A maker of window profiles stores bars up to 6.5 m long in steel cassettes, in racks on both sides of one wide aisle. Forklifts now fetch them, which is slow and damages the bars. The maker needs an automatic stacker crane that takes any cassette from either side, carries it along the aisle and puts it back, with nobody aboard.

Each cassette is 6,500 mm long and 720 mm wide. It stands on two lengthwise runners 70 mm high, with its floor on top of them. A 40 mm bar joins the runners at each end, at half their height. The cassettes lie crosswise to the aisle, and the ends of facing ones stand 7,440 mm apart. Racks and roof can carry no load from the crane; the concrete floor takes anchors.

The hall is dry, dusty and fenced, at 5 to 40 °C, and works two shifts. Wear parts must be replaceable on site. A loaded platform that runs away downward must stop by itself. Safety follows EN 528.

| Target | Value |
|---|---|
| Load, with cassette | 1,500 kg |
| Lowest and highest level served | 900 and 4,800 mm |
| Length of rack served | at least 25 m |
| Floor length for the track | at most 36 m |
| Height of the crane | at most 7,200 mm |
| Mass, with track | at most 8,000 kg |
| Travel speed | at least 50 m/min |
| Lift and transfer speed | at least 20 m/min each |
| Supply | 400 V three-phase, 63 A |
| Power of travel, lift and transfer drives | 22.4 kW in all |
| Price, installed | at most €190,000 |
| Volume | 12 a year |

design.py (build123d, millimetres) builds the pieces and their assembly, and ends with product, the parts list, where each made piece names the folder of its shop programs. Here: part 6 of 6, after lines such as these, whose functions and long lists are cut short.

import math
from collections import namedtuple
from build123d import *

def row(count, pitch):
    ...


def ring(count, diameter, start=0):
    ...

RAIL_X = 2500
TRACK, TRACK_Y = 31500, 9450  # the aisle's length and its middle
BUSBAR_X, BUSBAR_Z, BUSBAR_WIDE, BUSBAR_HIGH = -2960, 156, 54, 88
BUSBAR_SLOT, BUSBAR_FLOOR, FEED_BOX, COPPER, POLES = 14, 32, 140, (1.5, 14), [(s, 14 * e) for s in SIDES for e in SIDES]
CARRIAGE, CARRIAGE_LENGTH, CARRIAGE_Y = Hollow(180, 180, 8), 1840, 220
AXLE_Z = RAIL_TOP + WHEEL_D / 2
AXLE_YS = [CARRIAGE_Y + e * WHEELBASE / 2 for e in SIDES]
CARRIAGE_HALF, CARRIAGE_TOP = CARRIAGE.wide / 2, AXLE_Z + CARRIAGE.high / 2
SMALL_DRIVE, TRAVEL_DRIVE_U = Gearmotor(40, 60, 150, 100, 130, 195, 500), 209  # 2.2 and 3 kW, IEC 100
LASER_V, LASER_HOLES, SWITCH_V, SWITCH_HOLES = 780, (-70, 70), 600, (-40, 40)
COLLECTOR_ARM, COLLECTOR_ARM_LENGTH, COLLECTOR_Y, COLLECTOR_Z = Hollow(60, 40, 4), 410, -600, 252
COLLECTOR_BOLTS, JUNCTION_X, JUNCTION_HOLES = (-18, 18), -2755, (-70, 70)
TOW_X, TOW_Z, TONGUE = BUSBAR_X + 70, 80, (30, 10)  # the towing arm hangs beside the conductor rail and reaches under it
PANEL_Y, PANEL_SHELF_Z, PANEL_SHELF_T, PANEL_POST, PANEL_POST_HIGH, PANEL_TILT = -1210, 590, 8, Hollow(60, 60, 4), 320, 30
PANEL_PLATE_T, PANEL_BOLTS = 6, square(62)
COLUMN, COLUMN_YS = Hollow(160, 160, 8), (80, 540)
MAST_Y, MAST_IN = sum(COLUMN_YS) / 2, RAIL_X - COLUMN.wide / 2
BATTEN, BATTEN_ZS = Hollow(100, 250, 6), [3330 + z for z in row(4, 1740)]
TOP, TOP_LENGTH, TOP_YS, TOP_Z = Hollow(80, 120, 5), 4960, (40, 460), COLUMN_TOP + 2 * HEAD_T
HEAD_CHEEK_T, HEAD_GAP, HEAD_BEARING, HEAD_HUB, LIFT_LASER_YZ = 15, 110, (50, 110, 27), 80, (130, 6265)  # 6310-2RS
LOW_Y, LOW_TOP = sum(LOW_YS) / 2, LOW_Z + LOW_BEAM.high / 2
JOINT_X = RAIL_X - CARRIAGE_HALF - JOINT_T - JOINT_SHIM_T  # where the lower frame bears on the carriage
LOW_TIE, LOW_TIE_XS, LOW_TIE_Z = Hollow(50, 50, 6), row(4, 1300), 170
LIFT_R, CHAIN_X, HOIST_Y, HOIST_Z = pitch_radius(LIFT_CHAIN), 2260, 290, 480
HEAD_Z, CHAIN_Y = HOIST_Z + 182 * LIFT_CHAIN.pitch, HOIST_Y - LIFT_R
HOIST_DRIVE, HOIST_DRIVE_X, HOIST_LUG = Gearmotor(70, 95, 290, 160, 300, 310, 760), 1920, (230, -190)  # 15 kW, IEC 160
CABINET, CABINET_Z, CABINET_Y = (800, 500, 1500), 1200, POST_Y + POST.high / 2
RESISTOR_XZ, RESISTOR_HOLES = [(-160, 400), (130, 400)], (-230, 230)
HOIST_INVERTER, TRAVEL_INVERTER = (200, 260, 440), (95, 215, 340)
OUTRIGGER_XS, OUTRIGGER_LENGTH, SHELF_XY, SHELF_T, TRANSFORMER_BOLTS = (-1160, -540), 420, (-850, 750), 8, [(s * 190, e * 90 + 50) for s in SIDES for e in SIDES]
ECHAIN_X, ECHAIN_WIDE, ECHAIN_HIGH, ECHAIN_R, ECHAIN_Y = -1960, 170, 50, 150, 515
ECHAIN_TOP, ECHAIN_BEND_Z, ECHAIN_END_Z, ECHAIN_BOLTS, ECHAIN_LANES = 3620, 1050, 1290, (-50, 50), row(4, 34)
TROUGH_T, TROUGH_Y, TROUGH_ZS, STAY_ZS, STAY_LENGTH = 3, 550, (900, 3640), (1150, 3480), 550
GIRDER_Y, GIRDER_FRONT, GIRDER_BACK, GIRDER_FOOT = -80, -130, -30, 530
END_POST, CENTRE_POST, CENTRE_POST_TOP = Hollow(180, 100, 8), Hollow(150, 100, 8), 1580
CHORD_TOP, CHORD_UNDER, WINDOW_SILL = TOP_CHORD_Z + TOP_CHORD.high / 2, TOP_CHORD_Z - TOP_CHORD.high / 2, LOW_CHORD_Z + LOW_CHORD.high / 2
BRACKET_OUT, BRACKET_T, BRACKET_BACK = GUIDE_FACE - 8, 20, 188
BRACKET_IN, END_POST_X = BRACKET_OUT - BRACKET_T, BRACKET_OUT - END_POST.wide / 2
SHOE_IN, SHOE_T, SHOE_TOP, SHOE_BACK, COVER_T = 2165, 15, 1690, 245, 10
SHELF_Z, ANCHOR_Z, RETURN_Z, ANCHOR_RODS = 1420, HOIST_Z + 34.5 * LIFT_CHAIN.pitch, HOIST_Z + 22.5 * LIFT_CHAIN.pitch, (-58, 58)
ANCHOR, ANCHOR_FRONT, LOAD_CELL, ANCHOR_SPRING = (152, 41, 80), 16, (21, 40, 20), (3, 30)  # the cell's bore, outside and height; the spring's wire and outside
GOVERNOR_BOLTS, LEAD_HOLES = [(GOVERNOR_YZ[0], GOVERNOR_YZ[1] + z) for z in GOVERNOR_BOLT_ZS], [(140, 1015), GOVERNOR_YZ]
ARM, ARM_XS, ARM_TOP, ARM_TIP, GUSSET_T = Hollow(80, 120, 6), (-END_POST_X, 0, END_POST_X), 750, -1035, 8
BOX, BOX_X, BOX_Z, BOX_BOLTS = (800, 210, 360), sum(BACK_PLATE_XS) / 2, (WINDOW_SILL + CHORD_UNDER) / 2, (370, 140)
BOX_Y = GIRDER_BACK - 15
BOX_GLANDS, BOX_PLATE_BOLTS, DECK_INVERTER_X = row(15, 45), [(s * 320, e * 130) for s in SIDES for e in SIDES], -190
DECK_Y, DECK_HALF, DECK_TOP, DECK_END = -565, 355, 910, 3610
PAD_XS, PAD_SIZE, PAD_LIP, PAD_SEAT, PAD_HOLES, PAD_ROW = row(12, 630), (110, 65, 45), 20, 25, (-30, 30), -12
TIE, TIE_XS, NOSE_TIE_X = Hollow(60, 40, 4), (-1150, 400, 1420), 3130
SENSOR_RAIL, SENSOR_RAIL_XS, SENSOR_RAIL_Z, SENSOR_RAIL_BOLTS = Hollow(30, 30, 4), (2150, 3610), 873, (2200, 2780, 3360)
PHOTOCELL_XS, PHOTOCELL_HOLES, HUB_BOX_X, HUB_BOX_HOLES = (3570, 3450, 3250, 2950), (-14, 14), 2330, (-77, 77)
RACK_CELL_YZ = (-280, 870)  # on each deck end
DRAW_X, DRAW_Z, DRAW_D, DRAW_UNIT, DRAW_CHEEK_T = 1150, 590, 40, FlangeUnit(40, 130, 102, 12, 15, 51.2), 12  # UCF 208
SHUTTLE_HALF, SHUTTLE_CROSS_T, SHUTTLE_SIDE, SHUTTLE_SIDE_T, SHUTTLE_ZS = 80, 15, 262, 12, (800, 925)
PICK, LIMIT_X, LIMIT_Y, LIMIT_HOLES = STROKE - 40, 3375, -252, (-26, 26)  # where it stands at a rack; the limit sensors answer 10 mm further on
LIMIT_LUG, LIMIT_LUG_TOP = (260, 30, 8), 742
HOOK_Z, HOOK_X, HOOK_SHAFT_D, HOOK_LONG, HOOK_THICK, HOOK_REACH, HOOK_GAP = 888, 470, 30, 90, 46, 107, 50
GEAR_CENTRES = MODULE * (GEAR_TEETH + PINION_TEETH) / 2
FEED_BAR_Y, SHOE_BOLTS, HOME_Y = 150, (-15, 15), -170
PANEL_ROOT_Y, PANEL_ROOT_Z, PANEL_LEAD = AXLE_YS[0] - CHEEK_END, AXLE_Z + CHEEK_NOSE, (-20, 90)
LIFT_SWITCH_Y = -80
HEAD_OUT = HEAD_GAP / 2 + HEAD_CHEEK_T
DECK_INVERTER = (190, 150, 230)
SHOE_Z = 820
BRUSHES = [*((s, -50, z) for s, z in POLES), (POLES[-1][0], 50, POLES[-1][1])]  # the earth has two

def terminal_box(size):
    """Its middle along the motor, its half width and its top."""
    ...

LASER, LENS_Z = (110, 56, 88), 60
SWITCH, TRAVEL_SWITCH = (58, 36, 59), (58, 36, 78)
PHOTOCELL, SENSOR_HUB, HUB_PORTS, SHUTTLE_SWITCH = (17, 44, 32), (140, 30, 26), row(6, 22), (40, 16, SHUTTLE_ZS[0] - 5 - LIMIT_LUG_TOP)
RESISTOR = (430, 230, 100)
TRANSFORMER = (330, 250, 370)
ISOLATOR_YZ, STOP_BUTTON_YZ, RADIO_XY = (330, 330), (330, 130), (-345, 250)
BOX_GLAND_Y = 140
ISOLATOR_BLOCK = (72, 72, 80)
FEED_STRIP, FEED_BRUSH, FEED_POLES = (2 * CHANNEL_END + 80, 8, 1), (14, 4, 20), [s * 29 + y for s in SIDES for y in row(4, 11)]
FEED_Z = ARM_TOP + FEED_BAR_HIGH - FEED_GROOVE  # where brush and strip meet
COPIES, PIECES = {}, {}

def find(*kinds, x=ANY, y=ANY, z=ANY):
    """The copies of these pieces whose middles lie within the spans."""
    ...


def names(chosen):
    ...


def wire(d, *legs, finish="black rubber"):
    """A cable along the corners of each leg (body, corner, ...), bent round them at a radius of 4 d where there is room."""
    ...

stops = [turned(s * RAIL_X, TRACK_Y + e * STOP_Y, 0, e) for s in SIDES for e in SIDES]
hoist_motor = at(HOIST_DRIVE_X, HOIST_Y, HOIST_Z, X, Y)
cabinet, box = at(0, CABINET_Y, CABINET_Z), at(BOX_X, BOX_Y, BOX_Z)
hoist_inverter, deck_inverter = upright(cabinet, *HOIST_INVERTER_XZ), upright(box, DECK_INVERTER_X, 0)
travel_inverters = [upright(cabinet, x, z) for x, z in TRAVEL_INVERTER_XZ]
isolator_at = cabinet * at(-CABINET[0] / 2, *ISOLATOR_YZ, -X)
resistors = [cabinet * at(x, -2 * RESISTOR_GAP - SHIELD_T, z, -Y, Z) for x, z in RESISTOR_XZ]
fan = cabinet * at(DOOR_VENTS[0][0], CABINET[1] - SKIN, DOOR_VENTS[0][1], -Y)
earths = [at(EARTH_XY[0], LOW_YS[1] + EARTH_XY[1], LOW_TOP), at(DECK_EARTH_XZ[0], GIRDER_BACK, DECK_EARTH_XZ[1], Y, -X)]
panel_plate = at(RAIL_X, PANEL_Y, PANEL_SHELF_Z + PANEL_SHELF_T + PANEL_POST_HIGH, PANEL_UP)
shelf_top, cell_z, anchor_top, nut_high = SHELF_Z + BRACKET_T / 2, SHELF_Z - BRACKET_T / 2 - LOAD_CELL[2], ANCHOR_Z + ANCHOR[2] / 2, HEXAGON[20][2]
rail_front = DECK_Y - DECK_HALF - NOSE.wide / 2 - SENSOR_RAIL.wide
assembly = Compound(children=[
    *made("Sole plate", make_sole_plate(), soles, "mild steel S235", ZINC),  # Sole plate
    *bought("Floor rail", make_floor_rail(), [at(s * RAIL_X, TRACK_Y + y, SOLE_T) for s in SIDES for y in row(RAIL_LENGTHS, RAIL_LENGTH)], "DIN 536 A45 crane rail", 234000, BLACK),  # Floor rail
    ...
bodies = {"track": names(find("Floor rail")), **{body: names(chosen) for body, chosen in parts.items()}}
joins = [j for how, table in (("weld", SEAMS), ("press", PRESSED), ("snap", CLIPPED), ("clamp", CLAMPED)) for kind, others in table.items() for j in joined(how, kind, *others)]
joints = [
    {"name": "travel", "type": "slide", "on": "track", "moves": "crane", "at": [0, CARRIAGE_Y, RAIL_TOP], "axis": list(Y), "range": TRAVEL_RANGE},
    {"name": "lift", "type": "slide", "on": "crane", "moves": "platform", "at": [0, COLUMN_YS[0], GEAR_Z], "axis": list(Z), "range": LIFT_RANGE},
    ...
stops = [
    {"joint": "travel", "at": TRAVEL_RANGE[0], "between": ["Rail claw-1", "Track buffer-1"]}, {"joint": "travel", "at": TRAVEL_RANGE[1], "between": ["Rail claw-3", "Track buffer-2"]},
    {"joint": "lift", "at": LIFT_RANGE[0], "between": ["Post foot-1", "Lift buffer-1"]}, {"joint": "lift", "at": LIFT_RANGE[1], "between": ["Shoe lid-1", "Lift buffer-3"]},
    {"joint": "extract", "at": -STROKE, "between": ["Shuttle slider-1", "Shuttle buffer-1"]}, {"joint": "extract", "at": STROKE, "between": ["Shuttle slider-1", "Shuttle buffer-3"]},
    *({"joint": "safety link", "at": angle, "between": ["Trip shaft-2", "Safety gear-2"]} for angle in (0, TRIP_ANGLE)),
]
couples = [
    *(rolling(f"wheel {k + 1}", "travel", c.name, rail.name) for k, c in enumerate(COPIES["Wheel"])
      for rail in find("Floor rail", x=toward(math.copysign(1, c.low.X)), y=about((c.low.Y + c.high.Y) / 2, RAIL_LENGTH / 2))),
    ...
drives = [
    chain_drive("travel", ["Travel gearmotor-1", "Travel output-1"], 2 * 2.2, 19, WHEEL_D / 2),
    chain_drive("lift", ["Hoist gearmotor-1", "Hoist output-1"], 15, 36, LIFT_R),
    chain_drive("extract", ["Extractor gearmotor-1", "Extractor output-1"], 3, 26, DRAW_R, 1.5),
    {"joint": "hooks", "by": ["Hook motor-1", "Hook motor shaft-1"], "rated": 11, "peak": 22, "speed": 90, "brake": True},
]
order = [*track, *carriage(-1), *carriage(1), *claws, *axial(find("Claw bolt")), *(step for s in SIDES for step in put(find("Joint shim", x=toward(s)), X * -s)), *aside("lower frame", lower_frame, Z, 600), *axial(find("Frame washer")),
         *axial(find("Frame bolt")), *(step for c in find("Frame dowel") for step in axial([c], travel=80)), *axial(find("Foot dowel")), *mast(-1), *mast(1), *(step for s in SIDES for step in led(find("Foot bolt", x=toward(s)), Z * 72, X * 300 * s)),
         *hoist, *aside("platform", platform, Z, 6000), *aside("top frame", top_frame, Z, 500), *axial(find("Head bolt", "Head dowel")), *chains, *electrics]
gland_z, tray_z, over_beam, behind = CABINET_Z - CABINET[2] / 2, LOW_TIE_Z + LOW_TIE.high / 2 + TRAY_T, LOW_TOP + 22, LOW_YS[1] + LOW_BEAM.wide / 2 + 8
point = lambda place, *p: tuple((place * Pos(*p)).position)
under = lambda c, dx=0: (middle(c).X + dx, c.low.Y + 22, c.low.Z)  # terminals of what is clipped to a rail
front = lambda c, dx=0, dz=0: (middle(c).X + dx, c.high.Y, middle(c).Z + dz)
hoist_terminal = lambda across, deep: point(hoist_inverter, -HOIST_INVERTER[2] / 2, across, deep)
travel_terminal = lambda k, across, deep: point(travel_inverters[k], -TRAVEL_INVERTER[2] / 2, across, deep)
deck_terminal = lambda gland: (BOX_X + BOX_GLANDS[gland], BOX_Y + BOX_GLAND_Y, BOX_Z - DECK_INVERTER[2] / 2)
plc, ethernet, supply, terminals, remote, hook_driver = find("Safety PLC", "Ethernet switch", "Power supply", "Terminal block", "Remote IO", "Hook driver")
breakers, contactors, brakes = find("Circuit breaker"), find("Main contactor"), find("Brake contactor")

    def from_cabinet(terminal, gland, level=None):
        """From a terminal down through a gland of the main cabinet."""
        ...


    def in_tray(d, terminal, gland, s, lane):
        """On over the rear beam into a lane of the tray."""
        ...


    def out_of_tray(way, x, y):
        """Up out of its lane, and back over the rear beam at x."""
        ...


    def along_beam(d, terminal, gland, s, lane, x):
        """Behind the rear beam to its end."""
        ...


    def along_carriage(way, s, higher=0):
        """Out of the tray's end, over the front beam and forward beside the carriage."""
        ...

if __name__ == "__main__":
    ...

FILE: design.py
    def carriage_cables(k, s, glands):
        motor_x, (box_middle, box_half, box_top) = s * (RAIL_X - TRAVEL_DRIVE_U), terminal_box(SMALL_DRIVE)
        box_y, encoder_z, sensor_y, laser_y = AXLE_YS[1] - box_top + 25, AXLE_Z + SMALL_DRIVE.front + SMALL_DRIVE.motor_length + 22, CARRIAGE_Y - s * SWITCH_V, CARRIAGE_Y + LASER_V - LASER[0] / 2
        onward = lambda way, y: [*way, (way[-1][0], y, way[-1][2])]
        motor = onward(along_beam(12, travel_terminal(k, 20, 150), glands[0], s, 0, motor_x), box_y)
        laser = onward(along_beam(6, under(ethernet, 8 * s), glands[1], s, 1, motor_x + s * 20), laser_y - 65)
        sensor_x = s * RAIL_X + CARRIAGE_HALF + TRAVEL_SWITCH[2]
        if s < 0:
            sensor = onward(along_beam(6, under(plc, 70), glands[2], s, 2, motor_x + 20), sensor_y)
        else:  # forward, and over the carriage
            over = [(x, sensor_y, CARRIAGE_TOP + 45) for x in (JOINT_X - 48, sensor_x + 50)]
            sensor = [*along_carriage(in_tray(6, under(plc, 90), glands[2], s, 8), s, 20)[:-1], *over, (sensor_x + 50, sensor_y, AXLE_Z)]
        encoder = onward(along_beam(8, travel_terminal(k, -20, 190), glands[3], s, 3, motor_x - s * 112), AXLE_YS[1])
        return [wire(12, ("crane", *motor, (motor_x, box_y, AXLE_Z + box_middle - 1.2 * box_half))),
                wire(6, ("crane", *laser, (*laser[-1][:2], CARRIAGE_TOP + 50), (s * RAIL_X, laser_y - 65, CARRIAGE_TOP + 50), (s * RAIL_X, laser_y, CARRIAGE_TOP + 50))),
                wire(6, ("crane", *sensor, (sensor_x, *sensor[-1][1:]))),
                wire(8, ("crane", *encoder, (*encoder[-1][:2], encoder_z), (motor_x - s * 30, AXLE_YS[1], encoder_z)))]

    def up_mast(k, gland, *head):
        x, y = -MAST_IN + 4, COLUMN_YS[1] - 55 + 12 * k
        way = along_beam(6, under(plc, 20 + 15 * k), gland, -1, 4 + k, 36 + 9 * k - JOINT_X)
        return wire(6, ("crane", *way, (*way[-1][:2], 400), (x, y, 520), (x, y, head[0][2]), *head))

    def from_box(terminal, gland, level):
        """From a terminal down through a gland of the platform cabinet."""
        (tx, ty, tz), x, y = terminal, BOX_X + BOX_GLANDS[gland], BOX_Y + BOX_GLAND_Y
        return [terminal, *([] if tx == x else [(tx, ty, tz - 38), (x, y, BOX_Z - BOX[2] / 2 + 35)]), (x, y, level)]

    def on_chord(terminal, gland, level, x):
        way = from_box(terminal, gland, level)
        return [*way, (way[-1][0], GIRDER_BACK + 8, level), (x, GIRDER_BACK + 8, level)]

    def to_platform(d, k, start, gland, end, box_gland):
        """Up behind the trough, down through the energy chain and into the platform cabinet."""
        x, rise, inner = ECHAIN_X + ECHAIN_LANES[3 - k], TROUGH_Y + LOW_TIE.wide + 14, ECHAIN_Y - 2 * ECHAIN_R
        top, arch, drop = TROUGH_ZS[1] + 70, ECHAIN_END_Z + 110 + 16 * k, ECHAIN_X + 170 + 16 * k
        box_way = from_box(end, box_gland, WINDOW_SILL - 75 - 16 * k)[::-1]
        fixed = wire(d, ("crane", *out_of_tray(in_tray(d, start, gland, -1, 7 + k), x, rise), (x, rise, top), (x, ECHAIN_Y, top), (x, ECHAIN_Y, ECHAIN_BEND_Z)))
        loop = [["crane", [x, ECHAIN_Y - ECHAIN_R, ECHAIN_BEND_Z - ECHAIN_R], [0, -1, 0]]]
        moving = wire(d, ("platform", (x, inner, ECHAIN_BEND_Z), (x, inner, arch), (drop, inner, arch), (drop, inner, box_way[0][2]), *box_way))
        return {**fixed, "through": fixed["through"] + loop + moving["through"]}

    def platform_end_cables(s, glands):
        (gear_y, gear_z), rail_y, arm_x = LEAD_HOLES[0], rail_front - 13, s * (END_POST_X - ARM.wide / 2 - 6)
        back, post_x = GIRDER_BACK + 8, s * (END_POST_X - END_POST.wide / 2 - 16)
        low, loop_z = ARM_TOP - 15, SENSOR_RAIL_Z - 80
        (inner, outer), cell_y, z = (s * (CHAIN_X + x) for x in ANCHOR_RODS), CHAIN_Y - LOAD_CELL[1] / 2, cell_z + LOAD_CELL[2] / 2
        levels, limit, rack = [SENSOR_RAIL_Z - 54 + dz for dz in row(6, 6)], (s * LIMIT_X, DECK_Y + LIMIT_Y - SHUTTLE_SWITCH[1] / 2, LIMIT_LUG_TOP + 6), (s * (DECK_END + COVER_T + 16), DECK_Y + RACK_CELL_YZ[0])
        leads = [[limit, (limit[0], rail_y, limit[2]), (limit[0], rail_y, levels[0])], [(*rack, RACK_CELL_YZ[1] - PHOTOCELL[1] / 2), (*rack, levels[1]), (rack[0], rail_y, levels[1])],
                 *([(s * x, rail_y, SENSOR_RAIL_Z - PHOTOCELL[1] / 2), (s * x, rail_y, level)] for x, level in zip(PHOTOCELL_XS, levels[2:]))]
        return [wire(6, ("platform", *on_chord(under(remote, 45 * s - 25), glands[0], 968, s * (BRACKET_IN - 46)), (s * (BRACKET_IN - 46), gear_y, gear_z), (s * BRACKET_OUT, gear_y, gear_z))),
                wire(6, ("platform", *on_chord(under(remote, 45 * s - 10), glands[1], 986, inner), (inner, back, z), (inner, cell_y, z + 4))),
                wire(4, ("platform", *((x, y, z - 5) for x, y in ((inner + s * 8, cell_y + 2), (inner + s * 20, cell_y - 25), (outer, cell_y - 25), (outer, cell_y))))),
                wire(8, ("platform", *on_chord(under(remote, 45 * s + 5), glands[2], 872, post_x), (post_x, back, low), (post_x, GIRDER_FRONT - 20, low), (arm_x, GIRDER_FRONT - 120, low), (arm_x, rail_y, low),
                         (arm_x, rail_y, loop_z), (s * HUB_BOX_X, rail_y, loop_z), (s * HUB_BOX_X, rail_y, SENSOR_RAIL_Z - SENSOR_HUB[1] / 2))),
                *(wire(4.5, ("platform", *lead, (s * (HUB_BOX_X + 150), rail_y, level), (s * (HUB_BOX_X + port), rail_front - 60, level),
                             (s * (HUB_BOX_X + port), rail_front - 60, SENSOR_RAIL_Z), (s * (HUB_BOX_X + port), rail_front - SENSOR_HUB[2] - 8, SENSOR_RAIL_Z)))
                  for lead, port, level in zip(leads, HUB_PORTS, levels))]

    def brush_core(lane, s, y, z):
        """Down the collector's neck, out of its box with a slack bend, and up into the junction box."""
        y, x, inlet = COLLECTOR_Y + y + 7 * lane - 14, JUNCTION_X - 80 + 15 * lane, junction_y
        return wire(5, ("crane", (BUSBAR_X + s * 8, y, BUSBAR_Z + z), (BUSBAR_X, y, BUSBAR_Z + z - 8), (BUSBAR_X, y, TOW_Z), (x, y, TOW_Z), (x, inlet, TOW_Z + 50), (x, inlet, COLLECTOR_Z - 75)))

    def jumper(d, a, b, body="crane"):
        """Between the fronts of two devices in a cabinet."""
        y = max(a[1], b[1]) + 5 * d
        return wire(d, (body, a, (a[0], y, a[2]), (b[0], y, b[2]), b), finish="grey plastic")

    isolator, stop_button = point(isolator_at, 0, 0, -8 - ISOLATOR_BLOCK[2]), point(cabinet, 52 - CABINET[0] / 2, *STOP_BUTTON_YZ)
    inverter_fronts = [point(hoist_inverter, -150, 0, HOIST_INVERTER[1]), *(point(place, -120, 0, TRAVEL_INVERTER[1]) for place in travel_inverters)]
    hoist_box, draw_box = terminal_box(HOIST_DRIVE), terminal_box(SMALL_DRIVE)

    hoist_plug, hoist_encoder = point(hoist_motor, hoist_box[0], hoist_box[2] - 27, -hoist_box[1]), point(hoist_motor, HOIST_DRIVE.front + HOIST_DRIVE.motor_length + 22, 0, -30)
    draw_plug, draw_encoder = (DRAW_X - draw_box[0], DECK_Y + draw_box[1], DRAW_Z + draw_box[2] - 25), (DRAW_X - SMALL_DRIVE.front - SMALL_DRIVE.motor_length - 22, DECK_Y + 30, DRAW_Z)
    junction_y, home_x, hook_plug = COLLECTOR_Y - COLLECTOR_ARM.wide / 2 - 30, TIE_XS[1] - 70, (-SHUTTLE_HALF - 110, DECK_Y + GEAR_CENTRES, HOOK_Z - 23)
    coil = [(RAIL_X + x, PANEL_Y + y, PANEL_SHELF_Z + 25 + 2.5 * k) for k, (x, y) in enumerate(4 * ring(8, 250, 180)[::-1])]
    panel_plug = point(panel_plate, -115, -40, PANEL_PLATE_T)
    resistor_y, feed_y = point(resistors[0], 0, 0, 30)[1], DECK_Y + FEED_BAR_Y + FEED_POLES[0]

    # Supply rails
    #   400 V three-phase, fused 63 A in the building: conductor rail, collector, junction box, terminals, isolator (4 x 10 mm2),
    #     then two safety contactors in series and the breakers of hoist, travel and platform
    #   230 V, 10 A: control transformer, from the control breaker ahead of the contactors; 24 V, 20 A: power supply, from the transformer
    #   earth: the rail's fourth pole, by two brushes with a core each, the earth terminals, a core in each power cable, and a stud each on the frame and the platform
    # Loads and their drivers
    #   hoist motor 29 A, 58 A peak, and its brake: hoist inverter and brake contactor 1 (4 x 6 + 2 x 1.5 mm2); encoder: hoist inverter; braking resistors in parallel, 15 ohm, 50 A: its chopper
    #   travel motors 4.7 A, 9.4 A peak, and their brakes: travel inverters and brake contactors 2 and 3 (4 x 1.5 + 2 x 1 mm2); encoders: travel inverters
    #   extractor motor 6.4 A, 9.6 A peak, its brake and encoder: extractor inverter, fed with 400 V through the energy chain
    #   hook motor 24 V 2 A, its brake and end switches: hook driver, through the eight poles of the feed bar (motor 2, brake 2, 24 V, 0 V, hooks up, hooks down)
    #   three lasers, hand panel, radio, inverters, remote I/O: Ethernet; travel and lift limit sensors: safety PLC inputs
    #   load cells, two in parallel for each chain; switches of both safety gears, which either governor trips, and of the right governor; home sensor: remote I/O inputs
    #   stop buttons on the cabinet and the hand panel: safety PLC, which drops both contactors, takes the torque off and sets the brakes; fan: 24 V rail
    # Interlocks
    #   over its vane, a travel limit sensor allows only 0.2 m/s toward that end, and sets the brakes above it
    #   the load cells stop the hoist at 110% of the full load, and at half the empty platform's weight; a snagged deck then has 65 mm of the anchor springs to spare
    #; crane and hoist move only with cassette and both hooks inside the deck
    cables = [
        wire(24, ("track", *((BUSBAR_X, TRACK_Y + TRACK / 2 + y, z) for y, z in ((FEED_BOX - 40, BUSBAR_Z), (280, BUSBAR_Z), (370, 13), (520, 13))))),  # from the building's mains
        wire(8, ("crane", *from_cabinet(under(terminals, 80), 21, LOW_TOP + 5), point(earths[0], 0, 28, 5)), finish="green and yellow plastic"),  # earths the frame
        *(brush_core(lane, *brush) for lane, brush in enumerate(BRUSHES)),
        wire(20, ("crane", *along_carriage(in_tray(20, under(terminals, -70), 19, -1, 10), -1), (-JOINT_X - 5, junction_y, CARRIAGE_TOP + 13), (JUNCTION_X + 100, junction_y, CARRIAGE_TOP + 13))),
        wire(18, ("crane", *out_of_tray(in_tray(18, hoist_terminal(60, 190), 12, 1, 5), 1750, hoist_plug[1]), (1750, *hoist_plug[1:]), hoist_plug)),
        wire(8, ("crane", *out_of_tray(in_tray(8, hoist_terminal(85, 240), 20, 1, 4), 1725, hoist_encoder[1]), (1725, *hoist_encoder[1:]), hoist_encoder)),
        *carriage_cables(0, -1, (11, 3, 2, 18)),
        *carriage_cables(1, 1, (15, 4, 6, 23)),
        wire(10, ("crane", *along_carriage(in_tray(10, under(ethernet, 20), 7, 1, 9), 1), (JOINT_X - 15, PANEL_Y + 330, CARRIAGE_TOP + 40), (JOINT_X - 15, PANEL_Y + 200, PANEL_SHELF_Z - 20), *coil,
                  (panel_plug[0], panel_plug[1] + 50, panel_plug[2] - 87), panel_plug), finish="#5fae6a plastic"),  # the hand panel's Ethernet lead, with its spare length coiled on the shelf
        wire(6, ("crane", *along_carriage(in_tray(6, under(plc, 100), 14, 1, 10), 1, 11), *((x, PANEL_ROOT_Y + PANEL_LEAD[0], PANEL_ROOT_Z + PANEL_LEAD[1]) for x in (JOINT_X - 20, RAIL_X)),
                 (RAIL_X, PANEL_Y, PANEL_SHELF_Z - 130), point(panel_plate, 0, 0, 0)[:2] + (PANEL_SHELF_Z + PANEL_POST_HIGH - 30,), point(panel_plate, 0, 0, PANEL_PLATE_T))),
        *(up_mast(k, gland, (4 - MAST_IN, MAST_Y + LIFT_SWITCH_Y + SWITCH[1] / 2, z)) for k, (gland, z) in enumerate(((0, BATTEN_ZS[0]), (9, BATTEN_ZS[-1])))),
        up_mast(2, 10, *((HEAD_OUT - CHAIN_X + 50, y, z) for y, z in ((COLUMN_YS[1] - 31, TOP_Z - 6), (HOIST_Y, TOP_Z - 6), (HOIST_Y - 70, LIFT_LASER_YZ[1]), (LIFT_LASER_YZ[0] + LASER[1] / 2, LIFT_LASER_YZ[1])))),
        to_platform(12, 0, under(terminals, -20), 13, deck_terminal(1), 1),
        to_platform(8, 1, under(ethernet, -20), 17, deck_terminal(2), 2),
        to_platform(8, 2, under(terminals, 30), 22, under(remote, -92), 5),
        *(wire(10, ("crane", *way, (way[-1][0], resistor_y, way[-1][2]), (way[-1][0], resistor_y, CABINET_Z + RESISTOR_XZ[0][1] - RESISTOR[0] / 2)))
          for way in (from_cabinet(hoist_terminal(across, 130), gland, gland_z - 70) for across, gland in ((30, 1), (80, 5)))),
        *(wire(10, ("crane", *way, (SHELF_XY[0] + TRANSFORMER[0] / 2, *way[-1][1:]))) for way in (from_cabinet(under(c), gland, gland_z - 70) for c, gland in ((breakers[3], 8), (supply, 16)))),
        # In the main cabinet
        *(wire(d, ("crane", end, (end[0] + 70, *end[1:]), (end[0] + 70, end[1], b[2] + 150), (b[0], b[1] + 6 * d, b[2]), b), finish="grey plastic")
          for d, end, b in ((14, isolator, front(terminals, -70)), (14, isolator, front(contactors[1], 0, 15)), (6, stop_button, front(plc, -90)))),
        jumper(8, front(contactors[1], 10, -15), front(contactors[0], -10, -15)),
        *(jumper(6, front(contactors[0], 0, 8 * k), front(c, 0, 8 * k)) for k, c in enumerate(breakers[:3])),
        jumper(6, front(contactors[1], 15, 25), front(breakers[3], 0, 20)),  # the controls stay live when the contactors drop
        *(jumper(d, front(c, dx, -10), b) for d, c, dx, b in zip((14, 8, 8), (breakers[0], breakers[1], breakers[1]), (0, -12, 12), inverter_fronts)),
        jumper(8, front(breakers[2], 0, -10), front(terminals, -20)),
        *(jumper(6, front(c), (b[0] + 25, *b[1:])) for c, b in zip(brakes, inverter_fronts)),
        *(jumper(5, front(ethernet, 0, 8 * k), (b[0] - 25, *b[1:])) for k, b in enumerate(inverter_fronts)),
        *(jumper(5, front(plc, 15 * k, -20), front(c, 0, -12)) for k, c in enumerate((*contactors, *brakes, ethernet))),
        *(jumper(6, front(supply, dx, 15), b) for dx, b in ((-20, front(plc, 0, 20)), (0, front(ethernet, -15, 20)), (20, front(terminals, 30)))),
        wire(5, ("crane", front(supply, 0, -15), (front(supply)[0], CABINET_Y + 350, front(supply)[2] - 15), point(fan, 0, 0, 120), point(fan, 0, 0, 55)), finish="grey plastic"),
        wire(6, ("crane", front(ethernet, 15, 20), (front(ethernet)[0] + 15, CABINET_Y + 350, front(ethernet)[2] + 20), point(cabinet, RADIO_XY[0], 350, 550), point(cabinet, *RADIO_XY, CABINET[2] / 2 - 80),
                 point(cabinet, *RADIO_XY, CABINET[2] / 2 - 12)), finish="grey plastic"),
        # On the platform
        wire(6, ("platform", *from_box(point(deck_inverter, -DECK_INVERTER[2] / 2, -90, 60), 0, 960), point(earths[1], 0, 60, 5), point(earths[1], 0, 28, 5)), finish="green and yellow plastic"),  # earths the platform
        jumper(5, point(deck_inverter, -80, 0, DECK_INVERTER[1]), front(remote, -70), "platform"),
        jumper(5, front(remote, 70), front(hook_driver), "platform"),
        *(wire(d, ("platform", *on_chord(deck_terminal(gland), gland, level, end[0]), (end[0], GIRDER_BACK + 8, end[2]), end)) for d, gland, level, end in ((12, 3, 856, draw_plug), (8, 4, 842, draw_encoder))),
        *platform_end_cables(-1, (6, 7, 8)),
        *platform_end_cables(1, (9, 10, 11)),
        wire(6, ("platform", *on_chord(under(remote, 70), 12, 978, BRACKET_IN - 56), (BRACKET_IN - 56, *LEAD_HOLES[1]), (BRACKET_OUT, *LEAD_HOLES[1]))),
        wire(5, ("platform", *on_chord(under(remote, 88), 13, 830, home_x), (home_x, GIRDER_BACK + 8, ARM_TOP - 15), (home_x, DECK_Y, ARM_TOP - 15), (home_x, DECK_Y + HOME_Y, ARM_TOP + 14),
                 (TIE_XS[1] - PHOTOCELL[1] / 2, DECK_Y + HOME_Y, ARM_TOP + 14))),
        wire(8, ("platform", *from_box(under(hook_driver), 14, ARM_TOP - 45), *((BOX_X + BOX_GLANDS[14], feed_y, z) for z in (ARM_TOP - 45, FEED_Z - FEED_STRIP[2])))),
        wire(8, ("shuttle", (SHUTTLE_HALF + 10, feed_y, FEED_Z + FEED_BRUSH[2]), *((x, hook_plug[1], SHOE_Z - 35) for x in (SHUTTLE_HALF + 10, hook_plug[0])), hook_plug)),
    ]

    # A cassette is up to 6500 long and 720 wide, on two runners 70 high with tapered noses, with a 40 mm bar between them at each end; in the rack it stands 100 from the deck
    # Only the outer hook reaches it there. That one draws it half in; the hooks drop, the shuttle steps back, and the other hook takes the same bar and centres it
    # The aisle is fenced, and its door stops the crane; fence, racks, cassettes and floor anchors belong to the building
    PAYLOAD, CASSETTE_BAR = 1500, 3230
    product = {
        "name": "Twin-mast stacker crane for long cassettes",
        "yearly": 12,
        "pieces": PIECES,
        "bodies": bodies,
        "joins": joins,
        "joints": joints,
        "stops": stops,
        "couples": couples,
        "drives": drives,
        "tools": [{"on": "Deck beam-1", "at": [0, DECK_Y, DECK_TOP + PAD_SEAT], "payload_kg": PAYLOAD}],
        "cables": cables,
        "order": order,
        "show": [{"move": {"travel": 3000, "lift": 3600}, "seconds": 1.4}, {"move": {"extract": PICK}, "seconds": 0.8}, {"move": {"hooks": 90}, "seconds": 0.3},
                 {"move": {"extract": -HOOK_X}, "seconds": 0.8}, {"move": {"hooks": 0}, "seconds": 0.3}, {"move": {"extract": HOOK_X}, "seconds": 0.3}, {"move": {"hooks": 90}, "seconds": 0.3},
                 {"move": {"extract": HOOK_X - CASSETTE_BAR}, "seconds": 0.7}, {"move": {"travel": 0, "lift": 0}, "seconds": 1.4}, {"move": {"hooks": 0}, "seconds": 0.3}, {"move": {"extract": 0}, "seconds": 0.6}],
        "carries": [{"on": names(find("Slide pad")), "newtons": round(9.81 * PAYLOAD)}],
        "stands": False,
        "mounted": names(find("Sole plate", "Stop base", "Busbar stand", "Limit vane")),
        "spec": {"grams": 7000000, "volts": 400, "watts": 22400},  # the mass is estimated: 4700 kg for the crane and 2300 kg for its track
    }
